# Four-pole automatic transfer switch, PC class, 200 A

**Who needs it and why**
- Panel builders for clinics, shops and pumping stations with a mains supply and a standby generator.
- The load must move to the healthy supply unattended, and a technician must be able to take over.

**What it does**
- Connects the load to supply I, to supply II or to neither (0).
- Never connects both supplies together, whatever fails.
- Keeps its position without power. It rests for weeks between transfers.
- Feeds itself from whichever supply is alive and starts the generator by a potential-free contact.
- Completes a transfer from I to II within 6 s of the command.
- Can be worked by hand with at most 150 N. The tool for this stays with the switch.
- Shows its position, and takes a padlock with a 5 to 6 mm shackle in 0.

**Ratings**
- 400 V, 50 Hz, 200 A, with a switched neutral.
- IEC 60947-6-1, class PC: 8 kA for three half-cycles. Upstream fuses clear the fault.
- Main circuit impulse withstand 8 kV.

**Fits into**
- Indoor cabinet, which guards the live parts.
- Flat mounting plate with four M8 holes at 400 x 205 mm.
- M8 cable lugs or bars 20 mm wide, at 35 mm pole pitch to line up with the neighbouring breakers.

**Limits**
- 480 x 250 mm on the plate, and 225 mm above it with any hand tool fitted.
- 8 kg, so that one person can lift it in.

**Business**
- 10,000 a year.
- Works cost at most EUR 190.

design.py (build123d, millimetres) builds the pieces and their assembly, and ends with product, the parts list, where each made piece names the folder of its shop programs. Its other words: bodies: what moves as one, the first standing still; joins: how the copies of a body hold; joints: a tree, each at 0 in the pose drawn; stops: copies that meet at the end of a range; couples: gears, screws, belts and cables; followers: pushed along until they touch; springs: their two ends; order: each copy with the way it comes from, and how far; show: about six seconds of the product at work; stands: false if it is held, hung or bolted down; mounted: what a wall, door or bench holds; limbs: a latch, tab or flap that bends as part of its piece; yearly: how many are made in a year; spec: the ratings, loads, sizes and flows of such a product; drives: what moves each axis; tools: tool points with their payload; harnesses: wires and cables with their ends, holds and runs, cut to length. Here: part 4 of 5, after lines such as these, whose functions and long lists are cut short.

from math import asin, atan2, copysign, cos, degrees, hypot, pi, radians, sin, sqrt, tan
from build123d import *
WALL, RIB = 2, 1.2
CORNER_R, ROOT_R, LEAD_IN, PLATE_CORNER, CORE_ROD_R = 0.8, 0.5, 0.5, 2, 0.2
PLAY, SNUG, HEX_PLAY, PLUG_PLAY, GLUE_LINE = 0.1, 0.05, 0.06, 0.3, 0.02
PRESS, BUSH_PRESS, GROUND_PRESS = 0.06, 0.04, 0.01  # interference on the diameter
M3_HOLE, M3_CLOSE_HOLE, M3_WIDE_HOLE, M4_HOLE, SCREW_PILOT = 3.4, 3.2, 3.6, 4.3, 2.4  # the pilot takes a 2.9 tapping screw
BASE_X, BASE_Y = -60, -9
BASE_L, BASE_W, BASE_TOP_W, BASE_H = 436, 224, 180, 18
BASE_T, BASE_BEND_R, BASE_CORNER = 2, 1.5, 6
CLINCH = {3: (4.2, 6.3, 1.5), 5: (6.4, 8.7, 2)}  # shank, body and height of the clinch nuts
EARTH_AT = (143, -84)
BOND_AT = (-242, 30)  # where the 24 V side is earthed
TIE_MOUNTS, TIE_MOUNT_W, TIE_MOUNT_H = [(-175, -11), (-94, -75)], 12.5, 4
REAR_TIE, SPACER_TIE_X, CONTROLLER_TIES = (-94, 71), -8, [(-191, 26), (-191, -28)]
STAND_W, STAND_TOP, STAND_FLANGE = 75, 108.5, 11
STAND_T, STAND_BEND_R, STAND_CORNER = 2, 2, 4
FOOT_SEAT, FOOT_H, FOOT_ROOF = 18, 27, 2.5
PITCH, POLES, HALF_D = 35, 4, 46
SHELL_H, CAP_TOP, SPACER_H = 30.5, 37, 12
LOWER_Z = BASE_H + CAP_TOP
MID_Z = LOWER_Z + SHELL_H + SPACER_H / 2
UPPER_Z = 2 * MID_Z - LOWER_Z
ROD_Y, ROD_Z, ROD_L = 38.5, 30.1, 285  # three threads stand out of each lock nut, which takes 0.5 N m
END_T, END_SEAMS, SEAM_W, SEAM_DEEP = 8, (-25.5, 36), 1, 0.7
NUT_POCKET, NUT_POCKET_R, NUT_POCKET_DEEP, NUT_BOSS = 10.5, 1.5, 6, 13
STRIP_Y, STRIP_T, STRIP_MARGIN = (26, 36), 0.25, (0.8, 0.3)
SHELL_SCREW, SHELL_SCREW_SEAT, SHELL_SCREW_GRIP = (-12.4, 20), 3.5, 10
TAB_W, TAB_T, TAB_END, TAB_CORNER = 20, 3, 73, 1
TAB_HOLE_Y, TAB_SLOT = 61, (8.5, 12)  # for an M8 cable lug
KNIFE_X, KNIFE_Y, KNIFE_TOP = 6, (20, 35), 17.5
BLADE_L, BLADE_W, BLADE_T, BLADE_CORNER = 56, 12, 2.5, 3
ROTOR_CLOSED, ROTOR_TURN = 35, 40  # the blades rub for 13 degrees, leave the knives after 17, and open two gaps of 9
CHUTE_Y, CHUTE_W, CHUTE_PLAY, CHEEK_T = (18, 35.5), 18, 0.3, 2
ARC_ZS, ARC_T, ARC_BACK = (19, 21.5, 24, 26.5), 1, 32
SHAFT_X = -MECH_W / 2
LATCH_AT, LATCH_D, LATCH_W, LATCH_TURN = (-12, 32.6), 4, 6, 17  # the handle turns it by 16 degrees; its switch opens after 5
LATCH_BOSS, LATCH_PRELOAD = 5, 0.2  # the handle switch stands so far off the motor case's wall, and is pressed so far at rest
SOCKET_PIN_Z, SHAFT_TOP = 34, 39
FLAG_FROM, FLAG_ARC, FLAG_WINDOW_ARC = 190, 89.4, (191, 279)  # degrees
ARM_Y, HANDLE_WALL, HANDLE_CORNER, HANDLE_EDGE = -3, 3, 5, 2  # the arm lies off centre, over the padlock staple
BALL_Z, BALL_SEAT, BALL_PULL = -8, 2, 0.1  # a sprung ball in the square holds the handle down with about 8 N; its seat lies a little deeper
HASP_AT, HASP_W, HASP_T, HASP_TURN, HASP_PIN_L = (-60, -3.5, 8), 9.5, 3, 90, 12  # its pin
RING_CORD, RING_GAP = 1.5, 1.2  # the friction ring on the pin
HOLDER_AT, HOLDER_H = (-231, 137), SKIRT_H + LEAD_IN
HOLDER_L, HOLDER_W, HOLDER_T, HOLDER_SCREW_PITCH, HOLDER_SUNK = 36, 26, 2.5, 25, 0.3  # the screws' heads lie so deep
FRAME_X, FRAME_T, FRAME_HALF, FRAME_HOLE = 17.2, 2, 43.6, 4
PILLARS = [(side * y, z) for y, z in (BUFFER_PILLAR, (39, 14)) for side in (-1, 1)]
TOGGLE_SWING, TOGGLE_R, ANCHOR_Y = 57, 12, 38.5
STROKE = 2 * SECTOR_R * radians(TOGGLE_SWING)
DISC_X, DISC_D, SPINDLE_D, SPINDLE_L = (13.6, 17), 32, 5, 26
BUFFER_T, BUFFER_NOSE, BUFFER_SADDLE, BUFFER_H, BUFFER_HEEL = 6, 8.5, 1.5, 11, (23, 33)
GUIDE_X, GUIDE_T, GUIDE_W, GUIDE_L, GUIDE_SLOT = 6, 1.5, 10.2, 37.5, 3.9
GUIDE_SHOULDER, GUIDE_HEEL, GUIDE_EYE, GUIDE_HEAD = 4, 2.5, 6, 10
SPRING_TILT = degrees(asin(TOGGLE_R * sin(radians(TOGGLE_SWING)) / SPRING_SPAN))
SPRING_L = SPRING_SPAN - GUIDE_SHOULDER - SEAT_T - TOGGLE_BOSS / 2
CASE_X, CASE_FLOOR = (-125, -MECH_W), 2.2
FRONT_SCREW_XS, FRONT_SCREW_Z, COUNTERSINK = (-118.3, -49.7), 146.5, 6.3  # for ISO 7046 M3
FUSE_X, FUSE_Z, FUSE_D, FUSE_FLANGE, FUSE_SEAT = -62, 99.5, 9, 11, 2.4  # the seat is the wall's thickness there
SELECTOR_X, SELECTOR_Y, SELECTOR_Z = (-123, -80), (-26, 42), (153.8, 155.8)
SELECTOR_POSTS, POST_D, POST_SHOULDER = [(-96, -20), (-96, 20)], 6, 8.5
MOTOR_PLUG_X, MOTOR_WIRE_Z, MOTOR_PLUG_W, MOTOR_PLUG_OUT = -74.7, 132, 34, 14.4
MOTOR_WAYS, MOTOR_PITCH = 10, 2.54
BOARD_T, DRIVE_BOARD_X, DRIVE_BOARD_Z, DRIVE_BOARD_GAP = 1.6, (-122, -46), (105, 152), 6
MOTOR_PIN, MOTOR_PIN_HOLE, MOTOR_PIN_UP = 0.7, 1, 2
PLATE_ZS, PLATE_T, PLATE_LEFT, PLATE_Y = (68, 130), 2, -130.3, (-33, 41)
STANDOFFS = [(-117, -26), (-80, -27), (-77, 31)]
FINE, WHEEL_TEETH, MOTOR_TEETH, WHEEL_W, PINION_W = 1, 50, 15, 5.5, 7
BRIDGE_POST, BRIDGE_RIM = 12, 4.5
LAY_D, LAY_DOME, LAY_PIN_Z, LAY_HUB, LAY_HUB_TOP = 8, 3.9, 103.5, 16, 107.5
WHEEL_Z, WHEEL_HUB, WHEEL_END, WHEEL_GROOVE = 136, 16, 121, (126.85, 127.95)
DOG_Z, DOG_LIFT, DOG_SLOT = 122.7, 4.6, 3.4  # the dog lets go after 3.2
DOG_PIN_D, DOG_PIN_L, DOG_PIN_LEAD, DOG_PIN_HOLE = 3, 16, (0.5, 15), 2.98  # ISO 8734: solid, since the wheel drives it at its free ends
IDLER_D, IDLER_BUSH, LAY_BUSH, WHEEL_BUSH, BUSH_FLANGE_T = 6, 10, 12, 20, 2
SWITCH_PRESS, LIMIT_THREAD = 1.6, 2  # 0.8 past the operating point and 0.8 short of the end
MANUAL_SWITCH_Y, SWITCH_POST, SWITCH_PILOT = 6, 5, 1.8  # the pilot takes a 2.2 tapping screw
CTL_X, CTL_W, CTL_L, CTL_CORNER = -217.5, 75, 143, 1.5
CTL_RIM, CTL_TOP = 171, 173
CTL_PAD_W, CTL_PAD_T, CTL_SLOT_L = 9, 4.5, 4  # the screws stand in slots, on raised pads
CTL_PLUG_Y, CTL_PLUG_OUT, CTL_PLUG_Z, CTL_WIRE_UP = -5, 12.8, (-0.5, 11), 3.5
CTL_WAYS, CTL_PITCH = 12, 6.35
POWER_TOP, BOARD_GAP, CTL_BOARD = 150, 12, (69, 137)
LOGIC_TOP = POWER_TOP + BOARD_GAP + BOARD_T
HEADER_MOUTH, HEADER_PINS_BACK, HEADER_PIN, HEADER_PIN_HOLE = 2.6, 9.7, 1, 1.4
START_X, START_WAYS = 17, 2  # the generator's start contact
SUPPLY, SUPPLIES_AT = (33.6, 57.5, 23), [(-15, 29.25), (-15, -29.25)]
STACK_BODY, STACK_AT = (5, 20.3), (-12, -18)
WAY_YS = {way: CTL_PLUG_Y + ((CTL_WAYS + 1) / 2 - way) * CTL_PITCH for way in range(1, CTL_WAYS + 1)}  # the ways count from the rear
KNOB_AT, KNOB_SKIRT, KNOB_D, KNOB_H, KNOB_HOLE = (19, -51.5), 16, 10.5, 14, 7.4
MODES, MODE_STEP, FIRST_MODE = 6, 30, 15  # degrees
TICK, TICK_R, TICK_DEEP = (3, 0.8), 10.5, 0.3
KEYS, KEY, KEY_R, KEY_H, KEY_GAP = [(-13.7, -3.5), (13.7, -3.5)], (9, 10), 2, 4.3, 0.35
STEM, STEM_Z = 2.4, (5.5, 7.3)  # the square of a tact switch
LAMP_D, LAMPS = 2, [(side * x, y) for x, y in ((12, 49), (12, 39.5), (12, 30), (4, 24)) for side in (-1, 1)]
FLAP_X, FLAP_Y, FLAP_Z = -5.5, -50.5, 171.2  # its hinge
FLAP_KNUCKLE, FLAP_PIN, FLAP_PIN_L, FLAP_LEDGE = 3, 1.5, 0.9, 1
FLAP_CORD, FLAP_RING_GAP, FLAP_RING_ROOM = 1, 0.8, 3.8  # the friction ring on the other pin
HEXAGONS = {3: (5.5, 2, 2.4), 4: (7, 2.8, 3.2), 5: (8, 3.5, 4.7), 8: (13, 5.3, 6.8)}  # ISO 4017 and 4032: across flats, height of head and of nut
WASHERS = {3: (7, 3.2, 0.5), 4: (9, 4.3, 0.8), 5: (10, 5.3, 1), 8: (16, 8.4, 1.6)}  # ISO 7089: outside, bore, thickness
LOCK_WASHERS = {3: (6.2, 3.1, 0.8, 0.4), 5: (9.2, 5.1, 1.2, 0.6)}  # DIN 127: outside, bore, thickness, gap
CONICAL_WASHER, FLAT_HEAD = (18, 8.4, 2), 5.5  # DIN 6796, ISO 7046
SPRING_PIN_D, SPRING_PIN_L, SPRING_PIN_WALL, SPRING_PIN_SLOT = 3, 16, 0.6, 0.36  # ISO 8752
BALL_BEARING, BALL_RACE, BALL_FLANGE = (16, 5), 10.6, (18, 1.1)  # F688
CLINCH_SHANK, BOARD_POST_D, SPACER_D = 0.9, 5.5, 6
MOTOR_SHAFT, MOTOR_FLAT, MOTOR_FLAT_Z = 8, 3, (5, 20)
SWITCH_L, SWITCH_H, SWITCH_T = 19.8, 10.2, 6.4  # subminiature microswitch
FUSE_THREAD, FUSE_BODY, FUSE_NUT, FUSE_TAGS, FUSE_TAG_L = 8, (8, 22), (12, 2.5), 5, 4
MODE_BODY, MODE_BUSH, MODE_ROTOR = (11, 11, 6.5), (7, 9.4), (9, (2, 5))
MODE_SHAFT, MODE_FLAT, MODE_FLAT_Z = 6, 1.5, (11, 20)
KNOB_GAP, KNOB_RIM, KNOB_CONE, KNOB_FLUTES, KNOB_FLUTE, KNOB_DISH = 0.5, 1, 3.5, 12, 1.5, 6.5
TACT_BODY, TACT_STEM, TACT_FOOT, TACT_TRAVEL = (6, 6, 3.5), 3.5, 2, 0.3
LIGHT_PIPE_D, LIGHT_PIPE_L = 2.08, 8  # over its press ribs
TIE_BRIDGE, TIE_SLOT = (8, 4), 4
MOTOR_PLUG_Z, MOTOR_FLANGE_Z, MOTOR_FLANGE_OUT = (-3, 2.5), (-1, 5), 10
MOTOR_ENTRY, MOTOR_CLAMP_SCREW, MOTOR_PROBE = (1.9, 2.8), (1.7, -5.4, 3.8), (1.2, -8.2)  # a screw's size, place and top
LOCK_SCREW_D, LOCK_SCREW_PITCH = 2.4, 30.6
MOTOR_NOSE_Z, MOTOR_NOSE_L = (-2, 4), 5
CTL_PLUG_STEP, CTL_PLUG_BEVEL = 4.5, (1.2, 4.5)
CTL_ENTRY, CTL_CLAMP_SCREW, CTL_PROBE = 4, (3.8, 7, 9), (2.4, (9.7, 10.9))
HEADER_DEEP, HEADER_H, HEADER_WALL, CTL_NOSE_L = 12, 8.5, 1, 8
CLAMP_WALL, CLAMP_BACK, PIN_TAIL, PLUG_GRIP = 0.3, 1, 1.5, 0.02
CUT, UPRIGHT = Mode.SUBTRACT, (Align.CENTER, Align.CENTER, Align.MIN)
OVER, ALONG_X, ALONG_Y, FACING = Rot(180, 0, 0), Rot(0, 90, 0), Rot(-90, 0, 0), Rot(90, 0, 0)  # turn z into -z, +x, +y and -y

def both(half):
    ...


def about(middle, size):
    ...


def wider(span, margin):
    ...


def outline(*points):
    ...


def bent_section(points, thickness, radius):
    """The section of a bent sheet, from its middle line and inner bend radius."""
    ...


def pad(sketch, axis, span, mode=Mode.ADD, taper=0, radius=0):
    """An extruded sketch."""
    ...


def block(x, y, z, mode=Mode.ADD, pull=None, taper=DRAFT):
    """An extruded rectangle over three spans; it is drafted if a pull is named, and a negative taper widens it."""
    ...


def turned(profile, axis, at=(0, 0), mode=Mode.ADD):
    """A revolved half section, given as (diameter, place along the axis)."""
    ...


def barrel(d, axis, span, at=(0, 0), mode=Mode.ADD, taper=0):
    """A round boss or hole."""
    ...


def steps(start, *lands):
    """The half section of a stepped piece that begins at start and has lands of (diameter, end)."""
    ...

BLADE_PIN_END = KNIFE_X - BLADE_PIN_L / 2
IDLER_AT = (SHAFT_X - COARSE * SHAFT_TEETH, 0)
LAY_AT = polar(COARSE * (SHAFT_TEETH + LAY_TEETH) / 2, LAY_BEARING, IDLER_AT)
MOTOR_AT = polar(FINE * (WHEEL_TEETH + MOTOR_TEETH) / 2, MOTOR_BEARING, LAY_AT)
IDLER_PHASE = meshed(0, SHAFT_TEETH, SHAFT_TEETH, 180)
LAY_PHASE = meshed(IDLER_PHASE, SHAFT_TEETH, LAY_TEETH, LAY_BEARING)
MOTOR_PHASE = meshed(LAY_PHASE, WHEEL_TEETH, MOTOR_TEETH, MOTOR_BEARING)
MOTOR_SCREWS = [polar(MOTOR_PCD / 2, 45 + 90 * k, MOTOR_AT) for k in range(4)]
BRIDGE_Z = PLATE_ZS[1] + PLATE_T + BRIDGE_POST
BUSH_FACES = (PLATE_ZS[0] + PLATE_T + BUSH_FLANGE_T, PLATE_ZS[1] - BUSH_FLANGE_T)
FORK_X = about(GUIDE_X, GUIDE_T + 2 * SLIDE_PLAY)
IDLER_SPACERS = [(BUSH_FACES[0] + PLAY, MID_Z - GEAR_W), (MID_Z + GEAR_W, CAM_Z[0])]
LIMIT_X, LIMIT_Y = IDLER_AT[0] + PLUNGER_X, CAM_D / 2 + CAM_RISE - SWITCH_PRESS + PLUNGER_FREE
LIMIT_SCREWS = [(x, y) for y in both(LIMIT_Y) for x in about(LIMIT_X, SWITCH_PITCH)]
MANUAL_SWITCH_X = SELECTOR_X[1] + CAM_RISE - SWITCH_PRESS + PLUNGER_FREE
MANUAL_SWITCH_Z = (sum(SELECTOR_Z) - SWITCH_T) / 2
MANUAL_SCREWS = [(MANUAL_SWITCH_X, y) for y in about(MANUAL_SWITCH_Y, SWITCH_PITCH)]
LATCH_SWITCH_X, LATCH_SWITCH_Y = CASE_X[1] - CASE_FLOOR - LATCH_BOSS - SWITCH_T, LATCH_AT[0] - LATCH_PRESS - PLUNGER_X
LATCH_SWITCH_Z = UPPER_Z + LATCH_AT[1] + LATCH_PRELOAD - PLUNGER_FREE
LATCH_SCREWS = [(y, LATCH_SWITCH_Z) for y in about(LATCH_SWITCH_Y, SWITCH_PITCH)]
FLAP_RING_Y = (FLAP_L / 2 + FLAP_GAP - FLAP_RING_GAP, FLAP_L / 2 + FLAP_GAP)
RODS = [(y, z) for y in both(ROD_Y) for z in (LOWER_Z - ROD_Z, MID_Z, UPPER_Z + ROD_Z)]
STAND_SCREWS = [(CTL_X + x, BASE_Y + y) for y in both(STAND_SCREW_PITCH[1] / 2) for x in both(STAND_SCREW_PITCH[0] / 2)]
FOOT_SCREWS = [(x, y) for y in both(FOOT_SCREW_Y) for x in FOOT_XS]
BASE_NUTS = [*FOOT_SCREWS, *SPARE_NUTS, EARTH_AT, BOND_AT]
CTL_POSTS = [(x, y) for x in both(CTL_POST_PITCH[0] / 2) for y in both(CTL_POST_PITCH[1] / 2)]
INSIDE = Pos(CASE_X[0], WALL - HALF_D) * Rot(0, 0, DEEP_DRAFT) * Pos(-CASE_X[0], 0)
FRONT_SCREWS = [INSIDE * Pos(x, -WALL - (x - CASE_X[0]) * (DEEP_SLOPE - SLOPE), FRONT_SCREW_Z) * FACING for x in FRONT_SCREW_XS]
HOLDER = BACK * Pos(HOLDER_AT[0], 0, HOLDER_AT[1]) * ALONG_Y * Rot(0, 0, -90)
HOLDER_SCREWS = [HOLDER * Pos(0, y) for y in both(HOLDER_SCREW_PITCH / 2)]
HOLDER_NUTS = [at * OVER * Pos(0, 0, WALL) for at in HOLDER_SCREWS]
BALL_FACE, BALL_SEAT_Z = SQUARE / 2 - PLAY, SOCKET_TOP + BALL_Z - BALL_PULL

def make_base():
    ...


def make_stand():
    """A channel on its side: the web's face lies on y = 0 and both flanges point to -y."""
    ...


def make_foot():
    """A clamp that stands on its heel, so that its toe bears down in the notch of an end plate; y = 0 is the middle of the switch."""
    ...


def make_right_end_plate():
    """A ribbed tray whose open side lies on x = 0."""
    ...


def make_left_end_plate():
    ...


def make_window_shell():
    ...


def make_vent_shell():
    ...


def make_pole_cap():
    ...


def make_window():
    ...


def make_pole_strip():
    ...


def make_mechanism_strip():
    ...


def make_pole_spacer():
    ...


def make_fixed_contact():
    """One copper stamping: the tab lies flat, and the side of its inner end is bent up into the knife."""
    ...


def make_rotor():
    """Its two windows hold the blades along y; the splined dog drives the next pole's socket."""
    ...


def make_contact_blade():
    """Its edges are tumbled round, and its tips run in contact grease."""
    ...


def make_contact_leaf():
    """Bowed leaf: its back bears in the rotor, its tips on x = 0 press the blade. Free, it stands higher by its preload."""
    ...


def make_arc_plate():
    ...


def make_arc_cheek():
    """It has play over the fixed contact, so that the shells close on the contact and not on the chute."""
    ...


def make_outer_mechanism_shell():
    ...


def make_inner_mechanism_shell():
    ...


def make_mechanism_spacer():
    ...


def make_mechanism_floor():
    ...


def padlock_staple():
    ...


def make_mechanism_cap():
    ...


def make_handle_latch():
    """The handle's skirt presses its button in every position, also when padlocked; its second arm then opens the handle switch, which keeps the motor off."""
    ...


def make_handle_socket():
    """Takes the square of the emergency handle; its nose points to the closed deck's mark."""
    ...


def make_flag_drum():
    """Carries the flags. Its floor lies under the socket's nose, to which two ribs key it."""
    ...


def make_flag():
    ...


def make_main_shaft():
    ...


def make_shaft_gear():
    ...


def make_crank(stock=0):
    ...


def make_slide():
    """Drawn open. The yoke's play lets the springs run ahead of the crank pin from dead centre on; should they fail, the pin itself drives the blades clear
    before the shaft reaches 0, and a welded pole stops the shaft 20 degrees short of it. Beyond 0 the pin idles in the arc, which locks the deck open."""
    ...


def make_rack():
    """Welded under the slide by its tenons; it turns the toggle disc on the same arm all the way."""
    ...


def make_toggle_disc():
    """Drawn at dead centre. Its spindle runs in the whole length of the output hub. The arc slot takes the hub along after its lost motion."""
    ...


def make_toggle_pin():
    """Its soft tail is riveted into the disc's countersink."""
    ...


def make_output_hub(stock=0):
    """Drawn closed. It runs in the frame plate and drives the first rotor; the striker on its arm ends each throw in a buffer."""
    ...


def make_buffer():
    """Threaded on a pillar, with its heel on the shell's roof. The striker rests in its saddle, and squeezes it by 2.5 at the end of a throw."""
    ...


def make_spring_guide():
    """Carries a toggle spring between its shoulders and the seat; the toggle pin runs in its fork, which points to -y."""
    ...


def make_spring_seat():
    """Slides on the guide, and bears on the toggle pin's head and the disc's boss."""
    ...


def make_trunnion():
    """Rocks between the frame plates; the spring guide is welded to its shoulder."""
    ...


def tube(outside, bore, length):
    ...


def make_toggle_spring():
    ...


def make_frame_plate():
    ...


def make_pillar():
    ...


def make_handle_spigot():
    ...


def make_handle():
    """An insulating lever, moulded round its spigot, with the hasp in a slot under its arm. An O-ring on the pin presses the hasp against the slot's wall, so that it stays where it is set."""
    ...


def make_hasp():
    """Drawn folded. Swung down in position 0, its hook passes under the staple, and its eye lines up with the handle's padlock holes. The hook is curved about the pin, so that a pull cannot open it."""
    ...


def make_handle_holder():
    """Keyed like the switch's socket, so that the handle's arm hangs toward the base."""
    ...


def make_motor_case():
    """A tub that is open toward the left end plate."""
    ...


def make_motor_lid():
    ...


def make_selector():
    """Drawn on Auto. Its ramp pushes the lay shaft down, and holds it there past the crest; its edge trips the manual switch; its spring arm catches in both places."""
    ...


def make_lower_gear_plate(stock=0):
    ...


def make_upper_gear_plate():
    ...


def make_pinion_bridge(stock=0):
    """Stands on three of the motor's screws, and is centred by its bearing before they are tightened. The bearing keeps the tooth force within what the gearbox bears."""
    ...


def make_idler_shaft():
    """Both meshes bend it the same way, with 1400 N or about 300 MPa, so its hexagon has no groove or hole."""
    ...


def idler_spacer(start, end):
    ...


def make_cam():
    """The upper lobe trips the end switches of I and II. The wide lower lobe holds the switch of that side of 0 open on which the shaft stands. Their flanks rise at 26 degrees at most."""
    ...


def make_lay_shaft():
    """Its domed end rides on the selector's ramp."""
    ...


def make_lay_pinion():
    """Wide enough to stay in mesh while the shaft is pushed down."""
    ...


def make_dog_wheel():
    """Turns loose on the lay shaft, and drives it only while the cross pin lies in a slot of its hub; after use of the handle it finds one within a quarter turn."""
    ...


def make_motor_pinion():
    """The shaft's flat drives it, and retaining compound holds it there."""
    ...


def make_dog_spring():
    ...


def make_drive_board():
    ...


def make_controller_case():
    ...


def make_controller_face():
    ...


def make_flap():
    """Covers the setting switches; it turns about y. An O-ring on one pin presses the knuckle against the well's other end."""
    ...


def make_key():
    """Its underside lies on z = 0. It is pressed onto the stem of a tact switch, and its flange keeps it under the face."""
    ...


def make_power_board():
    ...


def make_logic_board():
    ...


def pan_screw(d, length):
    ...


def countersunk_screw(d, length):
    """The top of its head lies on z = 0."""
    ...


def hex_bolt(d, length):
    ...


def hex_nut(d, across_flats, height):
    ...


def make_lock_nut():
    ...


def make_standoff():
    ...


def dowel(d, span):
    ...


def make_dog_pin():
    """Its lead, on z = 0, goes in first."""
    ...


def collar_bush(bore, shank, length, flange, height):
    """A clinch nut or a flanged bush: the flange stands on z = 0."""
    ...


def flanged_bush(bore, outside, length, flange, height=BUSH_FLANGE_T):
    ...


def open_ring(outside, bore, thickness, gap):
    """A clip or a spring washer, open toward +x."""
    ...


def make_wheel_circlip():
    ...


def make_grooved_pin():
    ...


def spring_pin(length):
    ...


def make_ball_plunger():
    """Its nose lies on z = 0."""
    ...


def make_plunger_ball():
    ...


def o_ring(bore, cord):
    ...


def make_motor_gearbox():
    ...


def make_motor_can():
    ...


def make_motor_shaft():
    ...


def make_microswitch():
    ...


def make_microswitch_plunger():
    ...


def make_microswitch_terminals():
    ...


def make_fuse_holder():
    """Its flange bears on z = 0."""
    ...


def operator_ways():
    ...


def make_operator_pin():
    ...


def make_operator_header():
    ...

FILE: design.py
def operator_clamp_body(mode=Mode.ADD):
    """The cage for the wire, its screw, and the socket for the header's pin."""
    (width, height), (screw, y, top), socket = MOTOR_ENTRY, MOTOR_CLAMP_SCREW, MOTOR_PIN + 2 * CLAMP_WALL
    block(both(width / 2), (CLAMP_BACK - MOTOR_PLUG_OUT, y + screw), both(height / 2), mode)
    barrel(screw, "z", (0, top), (0, y), mode)
    block(both(socket / 2), (y, MOTOR_NOSE_L), about(MOTOR_PIN_UP, socket), mode)


def make_operator_clamp():
    pin, (width, height), (screw, y, top) = make_operator_pin(), MOTOR_ENTRY, MOTOR_CLAMP_SCREW
    with BuildPart() as clamp:
        operator_clamp_body()
        block(both(width / 2 - CLAMP_WALL), (-MOTOR_PLUG_OUT, y + screw / 2), both(height / 2 - CLAMP_WALL), CUT)
        block(both(screw / 10), about(y, 2 * screw), (top - screw / 4, top), CUT)
        add(pin, mode=CUT)
    return clamp.part


def make_operator_plug():
    half, top = MOTOR_WAYS * MOTOR_PITCH / 2, MOTOR_FLANGE_Z[1]
    (screw, y, _), (probe, probe_y) = MOTOR_CLAMP_SCREW, MOTOR_PROBE
    with BuildPart() as plug:
        block(both(MOTOR_PLUG_W / 2), (-MOTOR_FLANGE_OUT, PLAY), MOTOR_FLANGE_Z)
        block(both(half + HEADER_WALL), (-MOTOR_PLUG_OUT, PLAY), MOTOR_PLUG_Z)
        block(both(half + PLUG_GRIP), (0, MOTOR_NOSE_L), wider(MOTOR_NOSE_Z, PLUG_GRIP))
        with operator_ways():
            operator_clamp_body(CUT)
            block(both(MOTOR_ENTRY[0] / 2), (-MOTOR_PLUG_OUT, y), both(MOTOR_ENTRY[1] / 2), CUT)
            barrel(screw, "z", (0, top), (0, y), CUT)
            block(both(probe / 2), about(probe_y, probe), (0, top), CUT)
        with GridLocations(LOCK_SCREW_PITCH, 0, 2, 1):
            barrel(LOCK_SCREW_D, "y", (-MOTOR_FLANGE_OUT, WALL - MOTOR_FLANGE_OUT), (0, sum(MOTOR_FLANGE_Z) / 2), CUT)
    return plug.part


def controller_ways(ways):
    return GridLocations(0, CTL_PITCH, 1, ways)


def make_header_pin():
    bend = [(-CLAMP_BACK, CTL_WIRE_UP), (-HEADER_PINS_BACK, CTL_WIRE_UP), (-HEADER_PINS_BACK, -BOARD_T - PIN_TAIL)]
    with BuildPart() as pin:
        with BuildSketch(Plane.XZ):
            add(bent_section(bend, HEADER_PIN, ROOT_R))
        extrude(amount=HEADER_PIN / 2, both=True)
    return pin.part


def header(ways):
    """Lies on a board at z = 0, with its mouth on x = 0."""
    pin, across = make_header_pin(), both((ways * CTL_PITCH + HEADER_WALL) / 2)
    with BuildPart() as socket:
        block((-HEADER_DEEP, 0), across, (0, HEADER_H))
        block((-CTL_NOSE_L, 0), wider(across, -HEADER_WALL), wider((0, HEADER_H), -HEADER_WALL), CUT)
        with controller_ways(ways):
            add(pin, mode=CUT)
    return socket.part


def controller_clamp_body(mode=Mode.ADD):
    """The cage for the wire, its screw, and the socket for the header's pin."""
    (screw, x, top), socket = CTL_CLAMP_SCREW, HEADER_PIN + 2 * CLAMP_WALL
    block((CTL_PLUG_STEP, CTL_PLUG_OUT - CLAMP_BACK), both(CTL_ENTRY / 2), about(CTL_WIRE_UP, CTL_ENTRY), mode)
    barrel(screw, "z", (CTL_WIRE_UP, top), (x, 0), mode)
    block((-CTL_NOSE_L, CTL_PLUG_STEP), both(socket / 2), about(CTL_WIRE_UP, socket), mode)


def make_controller_clamp():
    pin, (screw, x, top), cage = make_header_pin(), CTL_CLAMP_SCREW, CTL_ENTRY - 2 * CLAMP_WALL
    with BuildPart() as clamp:
        controller_clamp_body()
        block((CTL_PLUG_STEP + CLAMP_WALL, CTL_PLUG_OUT), both(cage / 2), about(CTL_WIRE_UP, cage), CUT)
        block(about(x, 2 * screw), both(screw / 10), (top - screw / 4, top), CUT)
        add(pin, mode=CUT)
    return clamp.part


def make_controller_plug():
    half, out, (low, top) = CTL_WAYS * CTL_PITCH / 2, CTL_PLUG_OUT, CTL_PLUG_Z
    (screw, x, _), (probe, probe_x) = CTL_CLAMP_SCREW, CTL_PROBE
    with BuildPart() as plug:
        with BuildSketch(Plane.XZ):
            Polygon((0, low), (out, low), (out, top - CTL_PLUG_BEVEL[1]), (out - CTL_PLUG_BEVEL[0], top), (CTL_PLUG_STEP, top),
                    (CTL_PLUG_STEP, HEADER_H), (0, HEADER_H), align=None)
        extrude(amount=half, both=True)
        block((-CTL_NOSE_L, 0), both(half - HEADER_WALL / 2 + PLUG_GRIP), wider((0, HEADER_H), PLUG_GRIP - HEADER_WALL))
        with controller_ways(CTL_WAYS):
            controller_clamp_body(CUT)
            block((x, out), both(CTL_ENTRY / 2), about(CTL_WIRE_UP, CTL_ENTRY), CUT)
            barrel(screw, "z", (CTL_WIRE_UP, top), (x, 0), CUT)
            block(probe_x, both(probe / 2), (CTL_WIRE_UP, top), CUT)
        with controller_ways(CTL_WAYS - 1):  # creepage notches between the screws
            pad(outline((CTL_PLUG_STEP, -HEADER_WALL), (x, 0), (CTL_PLUG_STEP, HEADER_WALL)), "z", (HEADER_H, top), CUT)
    return plug.part


def brick(length, width, height):
    with BuildPart() as body:
        Box(length, width, height, align=UPRIGHT)
    return body.part


def make_mode_switch():
    (bush, top), (rotor, span) = MODE_BUSH, MODE_ROTOR
    with BuildPart() as body:
        Box(*MODE_BODY, align=UPRIGHT)
        barrel(bush, "z", (0, top))
        turned(steps(span[0], (rotor + PLAY, span[1] + SNUG), (MODE_SHAFT + SNUG, top)), "z", mode=CUT)
    return body.part


def make_mode_switch_shaft():
    rotor, span = MODE_ROTOR
    with BuildPart() as shaft:
        turned(steps(span[0], (rotor, span[1]), (MODE_SHAFT, MODE_FLAT_Z[1])), "z")
        block((MODE_FLAT, MODE_SHAFT), both(MODE_SHAFT), MODE_FLAT_Z, CUT)
    return shaft.part

def make_knob():
    shaft = make_mode_switch_shaft()
    with BuildPart() as knob:
        turned([(KNOB_SKIRT, 0), (KNOB_SKIRT, KNOB_RIM), (KNOB_D, KNOB_CONE), (KNOB_D - LEAD_IN, KNOB_H)], "z")
        chamfer(knob.edges().group_by(Axis.Z)[-1], CORNER_R)
        barrel(KNOB_DISH, "z", (KNOB_H, KNOB_H - CORNER_R), mode=CUT, taper=60)
        with PolarLocations(KNOB_D / 2 + 2 * PLAY, KNOB_FLUTES, 180 / KNOB_FLUTES):
            barrel(KNOB_FLUTE, "z", (KNOB_CONE + LEAD_IN, KNOB_H), mode=CUT)
        block((KNOB_D / 2 + 2 * PLAY, KNOB_SKIRT), both(TICK[1] / 2), (KNOB_RIM - TICK_DEEP, KNOB_CONE), CUT)  # pointer
        with Locations((0, 0, LOGIC_TOP - CTL_TOP - KNOB_GAP)):
            add(shaft, mode=CUT)
    return knob.part


def make_tact_switch():
    with BuildPart() as body:
        Box(*TACT_BODY, align=UPRIGHT)
        barrel(TACT_STEM + SNUG, "z", (TACT_FOOT - TACT_TRAVEL, TACT_BODY[2]), mode=CUT)
    return body.part


def make_tact_stem():
    with BuildPart() as stem:
        barrel(TACT_STEM, "z", (TACT_FOOT, STEM_Z[0]))
        block(both(STEM / 2), both(STEM / 2), STEM_Z)
    return stem.part


def make_tie_mount():
    with BuildPart() as mount:
        Box(TIE_MOUNT_W, TIE_MOUNT_W, RIB, align=UPRIGHT)
        Box(*TIE_BRIDGE, TIE_MOUNT_H, align=UPRIGHT)
        block(both(TIE_SLOT / 2), both(TIE_BRIDGE[1] / 2), (RIB, TIE_MOUNT_H - RIB), CUT)
    return mount.part


# Places of the copies. Lists run lower deck first, then from the mechanism outward.

DECKS = [Pos(0, 0, LOWER_Z) * OVER, Pos(0, 0, UPPER_Z)]
CLOSED = [True, False]
ENDS = [Rot(0, 0, 0), OVER]  # the two breaks of a pole, and the two springs of a toggle
POLE_AT = [deck * Pos((k + 0.5) * PITCH, 0, 0) for deck in DECKS for k in range(POLES)]
ROTOR_AT = [pole * Rot(ROTOR_CLOSED + (0 if CLOSED[n // POLES] else ROTOR_TURN), 0, 0) for n, pole in enumerate(POLE_AT)]
CHUTE_AT = [pole * end * Pos(KNIFE_X, 0, 0) for pole in POLE_AT for end in ENDS]
LINE_TABS = [((k + 0.5) * PITCH, TAB_HOLE_Y, z) for z in (LOWER_Z, UPPER_Z) for k in range(POLES)]
MECH_AT = [deck * Pos(SHAFT_X, 0, 0) for deck in DECKS]
SLIDE_AT = [mech * Pos(0, STROKE * closed, 0) for mech, closed in zip(MECH_AT, CLOSED)]
LEAN = [-1 if closed else 1 for closed in CLOSED]
DISC_AT = [mech * Rot(lean * TOGGLE_SWING, 0, 0) for mech, lean in zip(MECH_AT, LEAN)]
TRUNNION_AT = [mech * end * Pos(0, ANCHOR_Y, 0) * Rot(-lean * SPRING_TILT, 0, 0) for mech, lean in zip(MECH_AT, LEAN) for end in ENDS]
SPRING_AT = [trunnion * Pos(GUIDE_X, -GUIDE_SHOULDER, 0) * FACING for trunnion in TRUNNION_AT]
IDLER = Pos(*IDLER_AT) * Rot(0, 0, IDLER_PHASE)
LAY = Pos(*LAY_AT) * Rot(0, 0, LAY_PHASE)
MOTOR = Pos(*MOTOR_AT, PLATE_ZS[1])
SWITCH_AT = [Pos(LIMIT_X, -LIMIT_Y, PLATE_ZS[1]) * Rot(0, 180, 0),  # I
             Pos(LIMIT_X, LIMIT_Y, PLATE_ZS[1] - SWITCH_T) * Rot(0, 0, 180),  # II
             Pos(LIMIT_X, -LIMIT_Y, PLATE_ZS[1] - SWITCH_T) * Rot(0, 180, 0),  # side of I
             Pos(LIMIT_X, LIMIT_Y, PLATE_ZS[1] - 2 * SWITCH_T) * Rot(0, 0, 180),  # side of II
             Pos(MANUAL_SWITCH_X, MANUAL_SWITCH_Y, MANUAL_SWITCH_Z) * Rot(0, 0, 90),  # manual
             Pos(LATCH_SWITCH_X, LATCH_SWITCH_Y, LATCH_SWITCH_Z) * Plane.YZ.location]  # handle
SWITCH_NAMES = ["end switch I", "end switch II", "side switch I", "side switch II", "manual switch", "handle switch"]
PRESSED, MANUAL_SWITCH, HANDLE_SWITCH = [SWITCH_PRESS, 0, SWITCH_PRESS - PLAY, 0, 0, LATCH_PRELOAD], 4, 5
LATCH = MECH_AT[1] * Pos(0, *LATCH_AT)
MOTOR_PLUG, FUSE = INSIDE * Pos(MOTOR_PLUG_X, 0, MOTOR_WIRE_Z), INSIDE * Pos(FUSE_X, -FUSE_SEAT, FUSE_Z) * FACING
MOTOR_WAY_AT = [MOTOR_PLUG * Pos((k - (MOTOR_WAYS - 1) / 2) * MOTOR_PITCH, 0) for k in range(MOTOR_WAYS)]
CTL = Pos(CTL_X, BASE_Y)
CTL_PLUG = CTL * Pos(CTL_W / 2 - HEADER_MOUTH, CTL_PLUG_Y, POWER_TOP)
CTL_WAY_AT = [CTL_PLUG * Pos(0, y - CTL_PLUG_Y) for y in WAY_YS.values()]
START_SOCKET = CTL * Pos(START_X, CTL_L / 2 - HEADER_MOUTH, POWER_TOP) * Rot(0, 0, 90)
KNOB = CTL * Pos(*KNOB_AT) * Rot(0, 0, FIRST_MODE)
TIE_AT = [*[Pos(*at, BASE_H) for at in [*TIE_MOUNTS, REAR_TIE]],
          *[Pos(k * PITCH, REAR_TIE[1], BASE_H) for k in range(POLES)],
          *[Pos(x + SPACER_TIE_X, HALF_D, MID_Z) * ALONG_Y for x, _, _ in LINE_TABS[POLES:]],
          *[Pos(*at, STAND_TOP) * OVER for at in CONTROLLER_TIES]]
ROD_SEATS = [*[Pos(CASE_X[0] - END_T + NUT_POCKET_DEEP, y, z) * Rot(0, -90, 0) for y, z in RODS],
             *[Pos(POLES * PITCH + END_T - NUT_POCKET_DEEP, y, z) * ALONG_X for y, z in RODS]]
CTL_SEATS = [Pos(*at, STAND_TOP + CTL_PAD_T) for at in STAND_SCREWS]
HANDLE = HOLDER * Pos(0, 0, HOLDER_H)
BALL = HANDLE * Pos(0, BALL_FACE, BALL_Z) * ALONG_Y
FOOT_SEATS, EARTHS = [Pos(*at, BASE_H + FOOT_SEAT) for at in FOOT_SCREWS], [Pos(*at, BASE_H) for at in (EARTH_AT, BOND_AT)]
SELECTOR_SEATS = [Pos(*at, SELECTOR_Z[0] - PLAY) * OVER for at in SELECTOR_POSTS]
TAB_FACES = [Pos(*at) * end * Pos(0, 0, TAB_T / 2) for at in LINE_TABS for end in ENDS]  # upper, then lower
STRIPS = [Rot(0, 0, turn) * Pos(0, 0, CAP_TOP - STRIP_T - PLAY) for turn in (0, 180)]
ON_WASHER = {d: Pos(0, 0, thickness) for d, (_, _, thickness) in WASHERS.items()}

if __name__ == "__main__":
    stand, foot, tie_mount = make_stand(), make_foot(), make_tie_mount()
    window_shell, vent_shell, pole_cap, window = make_window_shell(), make_vent_shell(), make_pole_cap(), make_window()
    pole_spacer, pole_strip, mechanism_strip, flag = make_pole_spacer(), make_pole_strip(), make_mechanism_strip(), make_flag()
    contact, rotor, blade, leaf = make_fixed_contact(), make_rotor(), make_contact_blade(), make_contact_leaf()
    arc_plate, cheek, frame_plate, pillar = make_arc_plate(), make_arc_cheek(), make_frame_plate(), make_pillar()
    outer_shell, inner_shell, gear = make_outer_mechanism_shell(), make_inner_mechanism_shell(), make_shaft_gear()
    crank, slide, rack, disc, hub = make_crank(), make_slide(), make_rack(), make_toggle_disc(), make_output_hub()
    toggle_pin, guide, trunnion, buffer = make_toggle_pin(), make_spring_guide(), make_trunnion(), make_buffer()
    toggle_spring, spring_seat, standoff, cross_pin = make_toggle_spring(), make_spring_seat(), make_standoff(), spring_pin(SPRING_PIN_L)
    microswitch, plunger, tags = make_microswitch(), make_microswitch_plunger(), make_microswitch_terminals()
    key, tact_switch, tact_stem = make_key(), make_tact_switch(), make_tact_stem()
    operator_pin, operator_clamp, header_pin, controller_clamp = make_operator_pin(), make_operator_clamp(), make_header_pin(), make_controller_clamp()
    clinch = {d: collar_bush(d, shank, CLINCH_SHANK, body, height) for d, (shank, body, height) in CLINCH.items()}
    washer = {d: tube(*sizes) for d, sizes in WASHERS.items()}
    screw = {size: pan_screw(*size) for size in ((2, 16), (2.2, 12), (2.9, 9.5), (2.9, 13), (2.9, 22), (3, 8), (3, 12), (3, 20), (4, 8), (5, 25))}
    nut = {d: hex_nut(d, *HEXAGONS[d][::2]) for d in (3, 8)}
    lock_washer = {d: open_ring(*sizes) for d, sizes in LOCK_WASHERS.items()}
    flat_screw, earth_bolt = countersunk_screw(3, 8), hex_bolt(5, 12)
    terminal_bolt, conical_washer, lock_nut, blade_pin = hex_bolt(8, 25), tube(*CONICAL_WASHER), make_lock_nut(), make_grooved_pin()
    idler_bush = flanged_bush(IDLER_D, IDLER_BUSH, 6, 14)
    tie_rod, spindle, light_pipe = dowel(4, (-ROD_L, 0)), dowel(SPINDLE_D, (0, SPINDLE_L)), dowel(LIGHT_PIPE_D, (-LIGHT_PIPE_L, 0))
    board_post, supply = tube(BOARD_POST_D, 3, DRIVE_BOARD_GAP), brick(*SUPPLY)
    board_spacer, bridge_spacer = [tube(SPACER_D, M3_CLOSE_HOLE, length) for length in (BOARD_GAP, BRIDGE_POST)]
    across = ALONG_Y * Pos(0, 0, SPRING_PIN_L / 2)

    assembly = Compound(children=[
        Pos() * make_base(),  # Base-1
        *[Pos(*at, z) * OVER * clinch[3] for z in (BASE_H - BASE_T, STAND_TOP - STAND_T) for at in STAND_SCREWS],  # Stand nut
        *[Pos(*at, BASE_H - BASE_T) * OVER * clinch[5] for at in BASE_NUTS],  # Base nut
        *[at * ON_WASHER[5] ** k * washer[5] for at in EARTHS for k in (0, 1)],  # Earth washer
        *[at * ON_WASHER[5] ** 2 * lock_washer[5] for at in EARTHS],  # Earth spring washer
        *[at * ON_WASHER[5] ** 2 * Pos(0, 0, LOCK_WASHERS[5][2]) * earth_bolt for at in EARTHS],  # Earth bolt
        *[CTL * Rot(0, 0, turn) * Pos(0, -CTL_L / 2, BASE_H) * stand for turn in (0, 180)],  # Stand
        *[Pos(*at, BASE_H + STAND_T) * flat_screw for at in STAND_SCREWS],  # Stand base screw
        *[at * washer[3] for at in CTL_SEATS],  # Stand washer
        *[at * ON_WASHER[3] * lock_washer[3] for at in CTL_SEATS],  # Stand spring washer
        *[at * ON_WASHER[3] * Pos(0, 0, LOCK_WASHERS[3][2]) * screw[3, 12] for at in CTL_SEATS],  # Stand screw
        *[Pos(x, 0, BASE_H) * Rot(0, 0, 180 * (y > 0)) * foot for x, y in FOOT_SCREWS],  # Foot
        *[at * washer[5] for at in FOOT_SEATS],  # Foot washer
        *[at * ON_WASHER[5] * lock_washer[5] for at in FOOT_SEATS],  # Foot spring washer
        *[at * ON_WASHER[5] * Pos(0, 0, LOCK_WASHERS[5][2]) * screw[5, 25] for at in FOOT_SEATS],  # Foot screw
        *[at * tie_mount for at in TIE_AT],  # Tie mount

        *[pole * window_shell for pole in POLE_AT],  # Window shell
        *[pole * OVER * vent_shell for pole in POLE_AT],  # Vent shell
        *[pole * Pos(SHELL_SCREW[0], y, -SHELL_SCREW_SEAT) * OVER * screw[2.9, 13] for pole in POLE_AT for y in both(SHELL_SCREW[1])],  # Shell screw
        *[pole * window for pole in POLE_AT],  # Window
        *[pole * pole_cap for pole in POLE_AT],  # Pole cap
        *[pole * at * pole_strip for pole in POLE_AT[POLES:] for at in STRIPS],  # Pole strip
        *[Pos((k + 0.5) * PITCH, 0, MID_Z) * pole_spacer for k in range(POLES)],  # Pole spacer
        *[pole * end * contact for pole in POLE_AT for end in ENDS],  # Fixed contact
        *[at * rotor for at in ROTOR_AT],  # Rotor
        *[at * Pos(x, 0, 0) * blade for at in ROTOR_AT for x in about(KNIFE_X, TAB_T + BLADE_T)],  # Contact blade
        *[at * Pos(KNIFE_X, 0, 0) * Rot(0, 0, turn) * Pos(TAB_T / 2 + BLADE_T, 0, 0) * leaf for at in ROTOR_AT for turn in (180, 0)],  # Contact leaf
        *[at * Pos(BLADE_PIN_END, 0, 0) * ALONG_X * blade_pin for at in ROTOR_AT],  # Blade pin
        *[at * Pos(x, 0, 0) * cheek for at in CHUTE_AT for x in both((CHUTE_W - CHEEK_T) / 2)],  # Arc cheek
        *[at * Pos(0, 0, z) * arc_plate for at in CHUTE_AT for z in ARC_ZS],  # Arc plate
        *[at * washer[8] for at in TAB_FACES],  # Terminal washer
        *[at * ON_WASHER[8] * terminal_bolt for at in TAB_FACES[::2]],  # Terminal bolt
        *[at * ON_WASHER[8] * conical_washer for at in TAB_FACES[1::2]],  # Conical washer
        *[at * ON_WASHER[8] * Pos(0, 0, CONICAL_WASHER[2]) * nut[8] for at in TAB_FACES[1::2]],  # Terminal nut
        Pos(POLES * PITCH, 0, 0) * make_right_end_plate(),  # Right end plate-1
        Pos(CASE_X[0], 0, 0) * make_left_end_plate(),  # Left end plate-1
        *[Pos((CASE_X[0] + POLES * PITCH + ROD_L) / 2, y, z) * ALONG_X * tie_rod for y, z in RODS],  # Tie rod
        *[at * washer[4] for at in ROD_SEATS],  # Rod washer
        *[at * ON_WASHER[4] * lock_nut for at in ROD_SEATS],  # Rod nut

        *[at * outer_shell for at in MECH_AT],  # Outer mechanism shell
        *[at * OVER * inner_shell for at in MECH_AT],  # Inner mechanism shell
        Pos(SHAFT_X, 0, MID_Z) * make_mechanism_spacer(),  # Mechanism spacer-1
        MECH_AT[0] * make_mechanism_floor(),  # Mechanism floor-1
        MECH_AT[1] * make_mechanism_cap(),  # Mechanism cap-1
        *[MECH_AT[1] * at * mechanism_strip for at in STRIPS],  # Mechanism strip
        MECH_AT[1] * padlock_staple(),  # Padlock staple-1
        LATCH * make_handle_latch(),  # Handle latch-1
        Pos(SHAFT_X, 0, 0) * make_main_shaft(),  # Main shaft-1
        MECH_AT[1] * make_handle_socket(),  # Handle socket-1
        MECH_AT[1] * make_flag_drum(),  # Flag drum-1
        MECH_AT[1] * Pos(0, 0, SOCKET_PIN_Z) * across * cross_pin,  # Cross pin-1
        *[MECH_AT[1] * Rot(0, 0, FLAG_FROM + turn) * flag for turn in (0, 180)],  # On flag
        *[MECH_AT[1] * Rot(0, 0, FLAG_FROM + turn) * flag for turn in (90, 270)],  # Off flag
        Pos(SHAFT_X, 0, MID_Z) * gear,  # Shaft gear-1
        *[at * Rot(0, 0, 0 if closed else 180) * crank for at, closed in zip(MECH_AT, CLOSED)],  # Crank
        *[at * Pos(x, 0, 0) * frame_plate for at in MECH_AT for x in (FRAME_X, -FRAME_X - FRAME_T)],  # Frame plate
        *[at * Pos(0, y, z) * pillar for at in MECH_AT for y, z in PILLARS],  # Pillar
        *[at * Pos(FRAME_X - BUFFER_T / 2, 0, 0) * Rot(0, 0, turn) * buffer for at in MECH_AT for turn in (180, 0)],  # Buffer
        *[at * slide for at in SLIDE_AT],  # Slide
        *[at * rack for at in SLIDE_AT],  # Rack
        *[at * disc for at in DISC_AT],  # Toggle disc
        *[at * Pos(FORK_X[1] + LEAD_IN, 0, 0) * ALONG_X * spindle for at in DISC_AT],  # Toggle spindle
        *[at * Pos(0, y, 0) * toggle_pin for at in DISC_AT for y in (TOGGLE_R, -TOGGLE_R)],  # Toggle pin
        *[at * Pos(GUIDE_X, 0, 0) * guide for at in TRUNNION_AT],  # Spring guide
        *[at * toggle_spring for at in SPRING_AT],  # Toggle spring
        *[at * Pos(0, 0, SPRING_L) * spring_seat for at in SPRING_AT],  # Spring seat
        *[at * trunnion for at in TRUNNION_AT],  # Trunnion
        *[at * Rot(0 if closed else ROTOR_TURN, 0, 0) * hub for at, closed in zip(MECH_AT, CLOSED)],  # Output hub

        Pos() * make_motor_case(),  # Motor case-1
        Pos() * make_motor_lid(),  # Motor lid-1
        Pos() * make_selector(),  # Selector-1
        *[at * washer[4] for at in SELECTOR_SEATS],  # Selector washer
        *[at * ON_WASHER[4] * screw[2.9, 9.5] for at in SELECTOR_SEATS],  # Selector screw
        Pos(0, 0, PLATE_ZS[0]) * make_lower_gear_plate(),  # Lower gear plate-1
        Pos(0, 0, PLATE_ZS[1]) * make_upper_gear_plate(),  # Upper gear plate-1
        *[Pos(*at, PLATE_ZS[0] + PLATE_T) * standoff for at in STANDOFFS],  # Standoff
        *[Pos(*at) * seat * screw[4, 8] for seat in (Pos(0, 0, PLATE_ZS[0]) * OVER, Pos(0, 0, PLATE_ZS[1] + PLATE_T)) for at in STANDOFFS],  # Standoff screw
        MOTOR * make_motor_gearbox(),  # Motor gearbox-1
        MOTOR * make_motor_can(),  # Motor can-1
        MOTOR * Rot(0, 0, MOTOR_PHASE) * make_motor_shaft(),  # Motor shaft-1
        Pos(*MOTOR_AT, WHEEL_Z + (WHEEL_W - PINION_W) / 2) * Rot(0, 0, MOTOR_PHASE) * make_motor_pinion(),  # Motor pinion-1
        Pos(*MOTOR_SCREWS[3], PLATE_ZS[1] + PLATE_T) * screw[3, 8],  # Motor screw-1
        *[Pos(*at, PLATE_ZS[1] + PLATE_T) * bridge_spacer for at in MOTOR_SCREWS[:3]],  # Bridge spacer
        Pos(*MOTOR_AT, BRIDGE_Z) * make_pinion_bridge(),  # Pinion bridge-1
        Pos(*MOTOR_AT, BRIDGE_Z) * OVER * collar_bush(BALL_RACE + PLAY, BALL_BEARING[0] + GROUND_PRESS, BALL_BEARING[1] - BALL_FLANGE[1], *BALL_FLANGE),  # Bearing outer ring-1
        Pos(*MOTOR_AT, BRIDGE_Z - BALL_FLANGE[1]) * tube(BALL_RACE, MOTOR_SHAFT + 2 * GLUE_LINE, BALL_BEARING[1]),  # Bearing inner ring-1
        *[Pos(*at, BRIDGE_Z + PLATE_T) * screw[3, 20] for at in MOTOR_SCREWS[:3]],  # Bridge screw
        Pos(*LAY_AT, PLATE_ZS[1] + PLATE_T) * flanged_bush(WHEEL_HUB, WHEEL_BUSH, 8, 24, 4),  # Wheel bush-1
        LAY * make_dog_wheel(),  # Dog wheel-1
        LAY * Pos(0, 0, WHEEL_GROOVE[0]) * make_wheel_circlip(),  # Wheel circlip-1
        LAY * make_lay_shaft(),  # Lay shaft-1
        LAY * make_lay_pinion(),  # Lay pinion-1
        LAY * Pos(0, 0, LAY_PIN_Z) * across * cross_pin,  # Cross pin-2
        LAY * Pos(0, 0, DOG_Z) * ALONG_Y * Pos(0, 0, -DOG_PIN_L / 2) * make_dog_pin(),  # Dog pin-1
        Pos(*LAY_AT, BUSH_FACES[0]) * make_dog_spring(),  # Dog spring-1
        Pos(*LAY_AT, PLATE_ZS[0] + PLATE_T) * flanged_bush(LAY_D, LAY_BUSH, 8, 16),  # Lay bush-1
        Pos(*IDLER_AT, PLATE_ZS[0] + PLATE_T) * idler_bush,  # Idler bush-1
        Pos(*IDLER_AT, PLATE_ZS[1]) * OVER * idler_bush,  # Idler bush-2
        IDLER * make_idler_shaft(),  # Idler shaft-1
        IDLER * Pos(0, 0, MID_Z) * gear,  # Shaft gear-2
        Pos(*IDLER_AT, IDLER_SPACERS[0][0]) * idler_spacer(*IDLER_SPACERS[0]),  # Lower idler spacer-1
        Pos(*IDLER_AT, IDLER_SPACERS[1][0]) * idler_spacer(*IDLER_SPACERS[1]),  # Upper idler spacer-1
        Pos(*IDLER_AT) * make_cam(),  # Cam-1
        *[at * microswitch for at in SWITCH_AT],  # Microswitch
        *[at * tags for at in SWITCH_AT],  # Microswitch terminals
        *[at * Pos(0, -pressed, 0) * plunger for at, pressed in zip(SWITCH_AT, PRESSED)],  # Microswitch plunger
        *[Pos(*at, PLATE_ZS[1] - 2 * SWITCH_T) * OVER * screw[2, 16] for at in LIMIT_SCREWS],  # Limit switch screw
        *[Pos(*at, MANUAL_SWITCH_Z) * OVER * screw[2.2, 12] for at in MANUAL_SCREWS],  # Manual switch screw
        *[Pos(LATCH_SWITCH_X, *at) * ALONG_X * OVER * screw[2.2, 12] for at in LATCH_SCREWS],  # Handle switch screw
        INSIDE * Pos(0, DRIVE_BOARD_GAP + BOARD_T, 0) * FACING * make_drive_board(),  # Drive board-1
        *[INSIDE * Pos(x, 0, FRONT_SCREW_Z) * ALONG_Y * board_post for x in FRONT_SCREW_XS],  # Board post
        *[at * flat_screw for at in FRONT_SCREWS],  # Front screw
        MOTOR_PLUG * make_operator_header(),  # Operator header-1
        *[at * operator_pin for at in MOTOR_WAY_AT],  # Operator header pin
        MOTOR_PLUG * make_operator_plug(),  # Operator plug-1
        *[at * operator_clamp for at in MOTOR_WAY_AT],  # Operator plug terminal
        FUSE * make_fuse_holder(),  # Fuse holder-1
        FUSE * Pos(0, 0, -FUSE_SEAT) * OVER * hex_nut(FUSE_D, *FUSE_NUT),  # Fuse holder nut-1

        HOLDER * make_handle_holder(),  # Handle holder-1
        *[at * Pos(0, 0, HOLDER_T - HOLDER_SUNK) * flat_screw for at in HOLDER_SCREWS],  # Holder screw
        *[at * nut[3] for at in HOLDER_NUTS],  # Holder nut
        HANDLE * make_handle(),  # Handle-1
        HANDLE * make_handle_spigot(),  # Handle spigot-1
        BALL * make_ball_plunger(),  # Ball plunger-1
        BALL * make_plunger_ball(),  # Ball plunger ball-1
        HANDLE * Pos(*HASP_AT) * make_hasp(),  # Hasp-1
        HANDLE * Pos(*HASP_AT) * ALONG_Y * Pos(0, 0, (HASP_T + RING_GAP) / 2) * o_ring(SPRING_PIN_D, RING_CORD),  # Friction ring-1
        HANDLE * Pos(HASP_AT[0], ARM_Y + HASP_PIN_L / 2, HASP_AT[2]) * ALONG_Y * spring_pin(HASP_PIN_L),  # Hasp pin-1

        CTL * make_controller_case(),  # Controller case-1
        CTL * make_controller_face(),  # Controller face-1
        CTL * Pos(FLAP_X, FLAP_Y, FLAP_Z) * make_flap(),  # Flap-1
        CTL * Pos(FLAP_X, FLAP_Y + sum(FLAP_RING_Y) / 2, FLAP_Z) * ALONG_Y * o_ring(FLAP_PIN, FLAP_CORD),  # Flap ring-1
        *[CTL * Pos(*at, CTL_TOP) * light_pipe for at in LAMPS],  # Light pipe

        CTL * Pos(0, 0, POWER_TOP - BOARD_T) * make_power_board(),  # Power board-1
        *[CTL * Pos(*at, POWER_TOP - BOARD_T) * OVER * supply for at in SUPPLIES_AT],  # Supply module
        CTL_PLUG * header(CTL_WAYS),  # Controller header-1
        *[at * header_pin for at in CTL_WAY_AT],  # Controller header pin
        CTL_PLUG * make_controller_plug(),  # Controller plug-1
        *[at * controller_clamp for at in CTL_WAY_AT],  # Controller plug terminal
        START_SOCKET * header(START_WAYS),  # Start header-1
        *[START_SOCKET * Pos(0, y) * header_pin for y in both(CTL_PITCH / 2)],  # Start header pin
        CTL * Pos(*STACK_AT, POWER_TOP) * brick(*STACK_BODY, BOARD_GAP),  # Stacking connector-1
        *[CTL * Pos(*at, POWER_TOP) * board_spacer for at in CTL_POSTS],  # Board spacer
        CTL * Pos(0, 0, LOGIC_TOP - BOARD_T) * make_logic_board(),  # Logic board-1
        *[CTL * Pos(*at, POWER_TOP - BOARD_T) * OVER * screw[2.9, 22] for at in CTL_POSTS],  # Board screw
        CTL * Pos(*KNOB_AT, LOGIC_TOP) * make_mode_switch(),  # Mode switch-1
        KNOB * Pos(0, 0, LOGIC_TOP) * make_mode_switch_shaft(),  # Mode switch shaft-1
        KNOB * Pos(0, 0, CTL_TOP + KNOB_GAP) * make_knob(),  # Knob-1
        *[CTL * Pos(*at, LOGIC_TOP) * tact_switch for at in KEYS],  # Tact switch
        *[CTL * Pos(*at, LOGIC_TOP) * tact_stem for at in KEYS],  # Tact stem
        CTL * Pos(*KEYS[0], LOGIC_TOP + STEM_Z[0]) * key,  # Alarm key-1
        CTL * Pos(*KEYS[1], LOGIC_TOP + STEM_Z[0]) * key,  # Run key-1
    ])


# The product

X, Y, Z = Vector(1, 0, 0), Vector(0, 1, 0), Vector(0, 0, 1)
DECK_NAMES, ALL_POLES = ["I", "II"], range(2 * POLES)
LIGHT, DARK, SLATE, BLACK, ORANGE = "#a4a6a2 plastic", "#4c5354 plastic", "#6b7580 plastic", "black plastic", "#d9772b plastic"
NYLON, BLEND, SHEET, SINTERED, CASED = "PA6-GF30 V0", "PC-ABS V0", "steel DC01", "sintered steel", "case-hardening steel 16MnCr5"
COPPER, LEAF_STEEL, HEADED, STRONG_SHEET = "copper ETP", "stainless spring steel 301", "cold-heading steel C10C", "structural steel S355"
SHAFT_STEEL = "alloy steel 42CrMo4"  # bright bar, bought quenched and tempered
TUBE_STEEL = "mild steel S235"
DETENT_PLUNGER = "ball plunger M4 x 9, slot, steel, 4 to 9 N"
GEAR_MOTOR = "planetary gear motor 36 mm, 139 to 1, 24 V, 0.9 A, 35 rpm, 3 N m"
MICROSWITCH = "subminiature microswitch 20 x 10 x 6.4, long-travel plunger 2.4, 5 A 250 V, solder"
FUSE_HOLDER = "panel fuse holder for 5 x 20, M9 bush, with fuse T500mA 250 V"
MODE_SWITCH = "rotary switch 11 mm, 6 positions with detent, 1 pole, 6 mm D shaft, board pins"
PINION_BEARING = "flanged ball bearing F688ZZ, 8 x 16 x 5, flange 18 x 1.1"
TACT_SWITCH = "tact switch 6 x 6, square stem, 12 V 50 mA"


def made(material, finish, *names, **more):
    return {name: {"folder": name.lower().replace(" ", "_"), "material": material, "finish": finish, **more} for name in names}


def standard(size, *names):
    return {name: {"bought": size} for name in names}


def unit(name, sold_as, material, finish, grams, **more):
    return {name: {"bought": sold_as, "material": material, "finish": finish, "grams": grams, **more}}


def connector(name, contact, sold_as, grams, contact_grams):
    """A housing and the contacts that come in it."""
    return {**unit(name, sold_as, "PA6", ORANGE, grams), **unit(f"{name} {contact}", sold_as, "brass", "tin", contact_grams)}


def thread(d, pitch, at, span, male=False):
    return {"male": male, "d": d, "pitch": pitch, "from": [*at, span[0]], "to": [*at, span[1]]}


def countersunk(name, length, grams):
    return unit(name, f"countersunk screw ISO 7046 M3 x {length}, cross recess", "steel", "zinc steel", grams, threads=[thread(3, 0.5, (0, 0), ((3 - COUNTERSINK) / 2, -length), True)])


def copies(name, count, group=0):
    """The names of count copies, after so many earlier groups of that count."""
    return [f"{name}-{group * count + k + 1}" for k in range(count)]


def one(name, index):
    return f"{name}-{index + 1}"


def point(place, *at):
    return (place * Pos(*at)).position


def heading(place, way):
    return point(place, way) - place.position
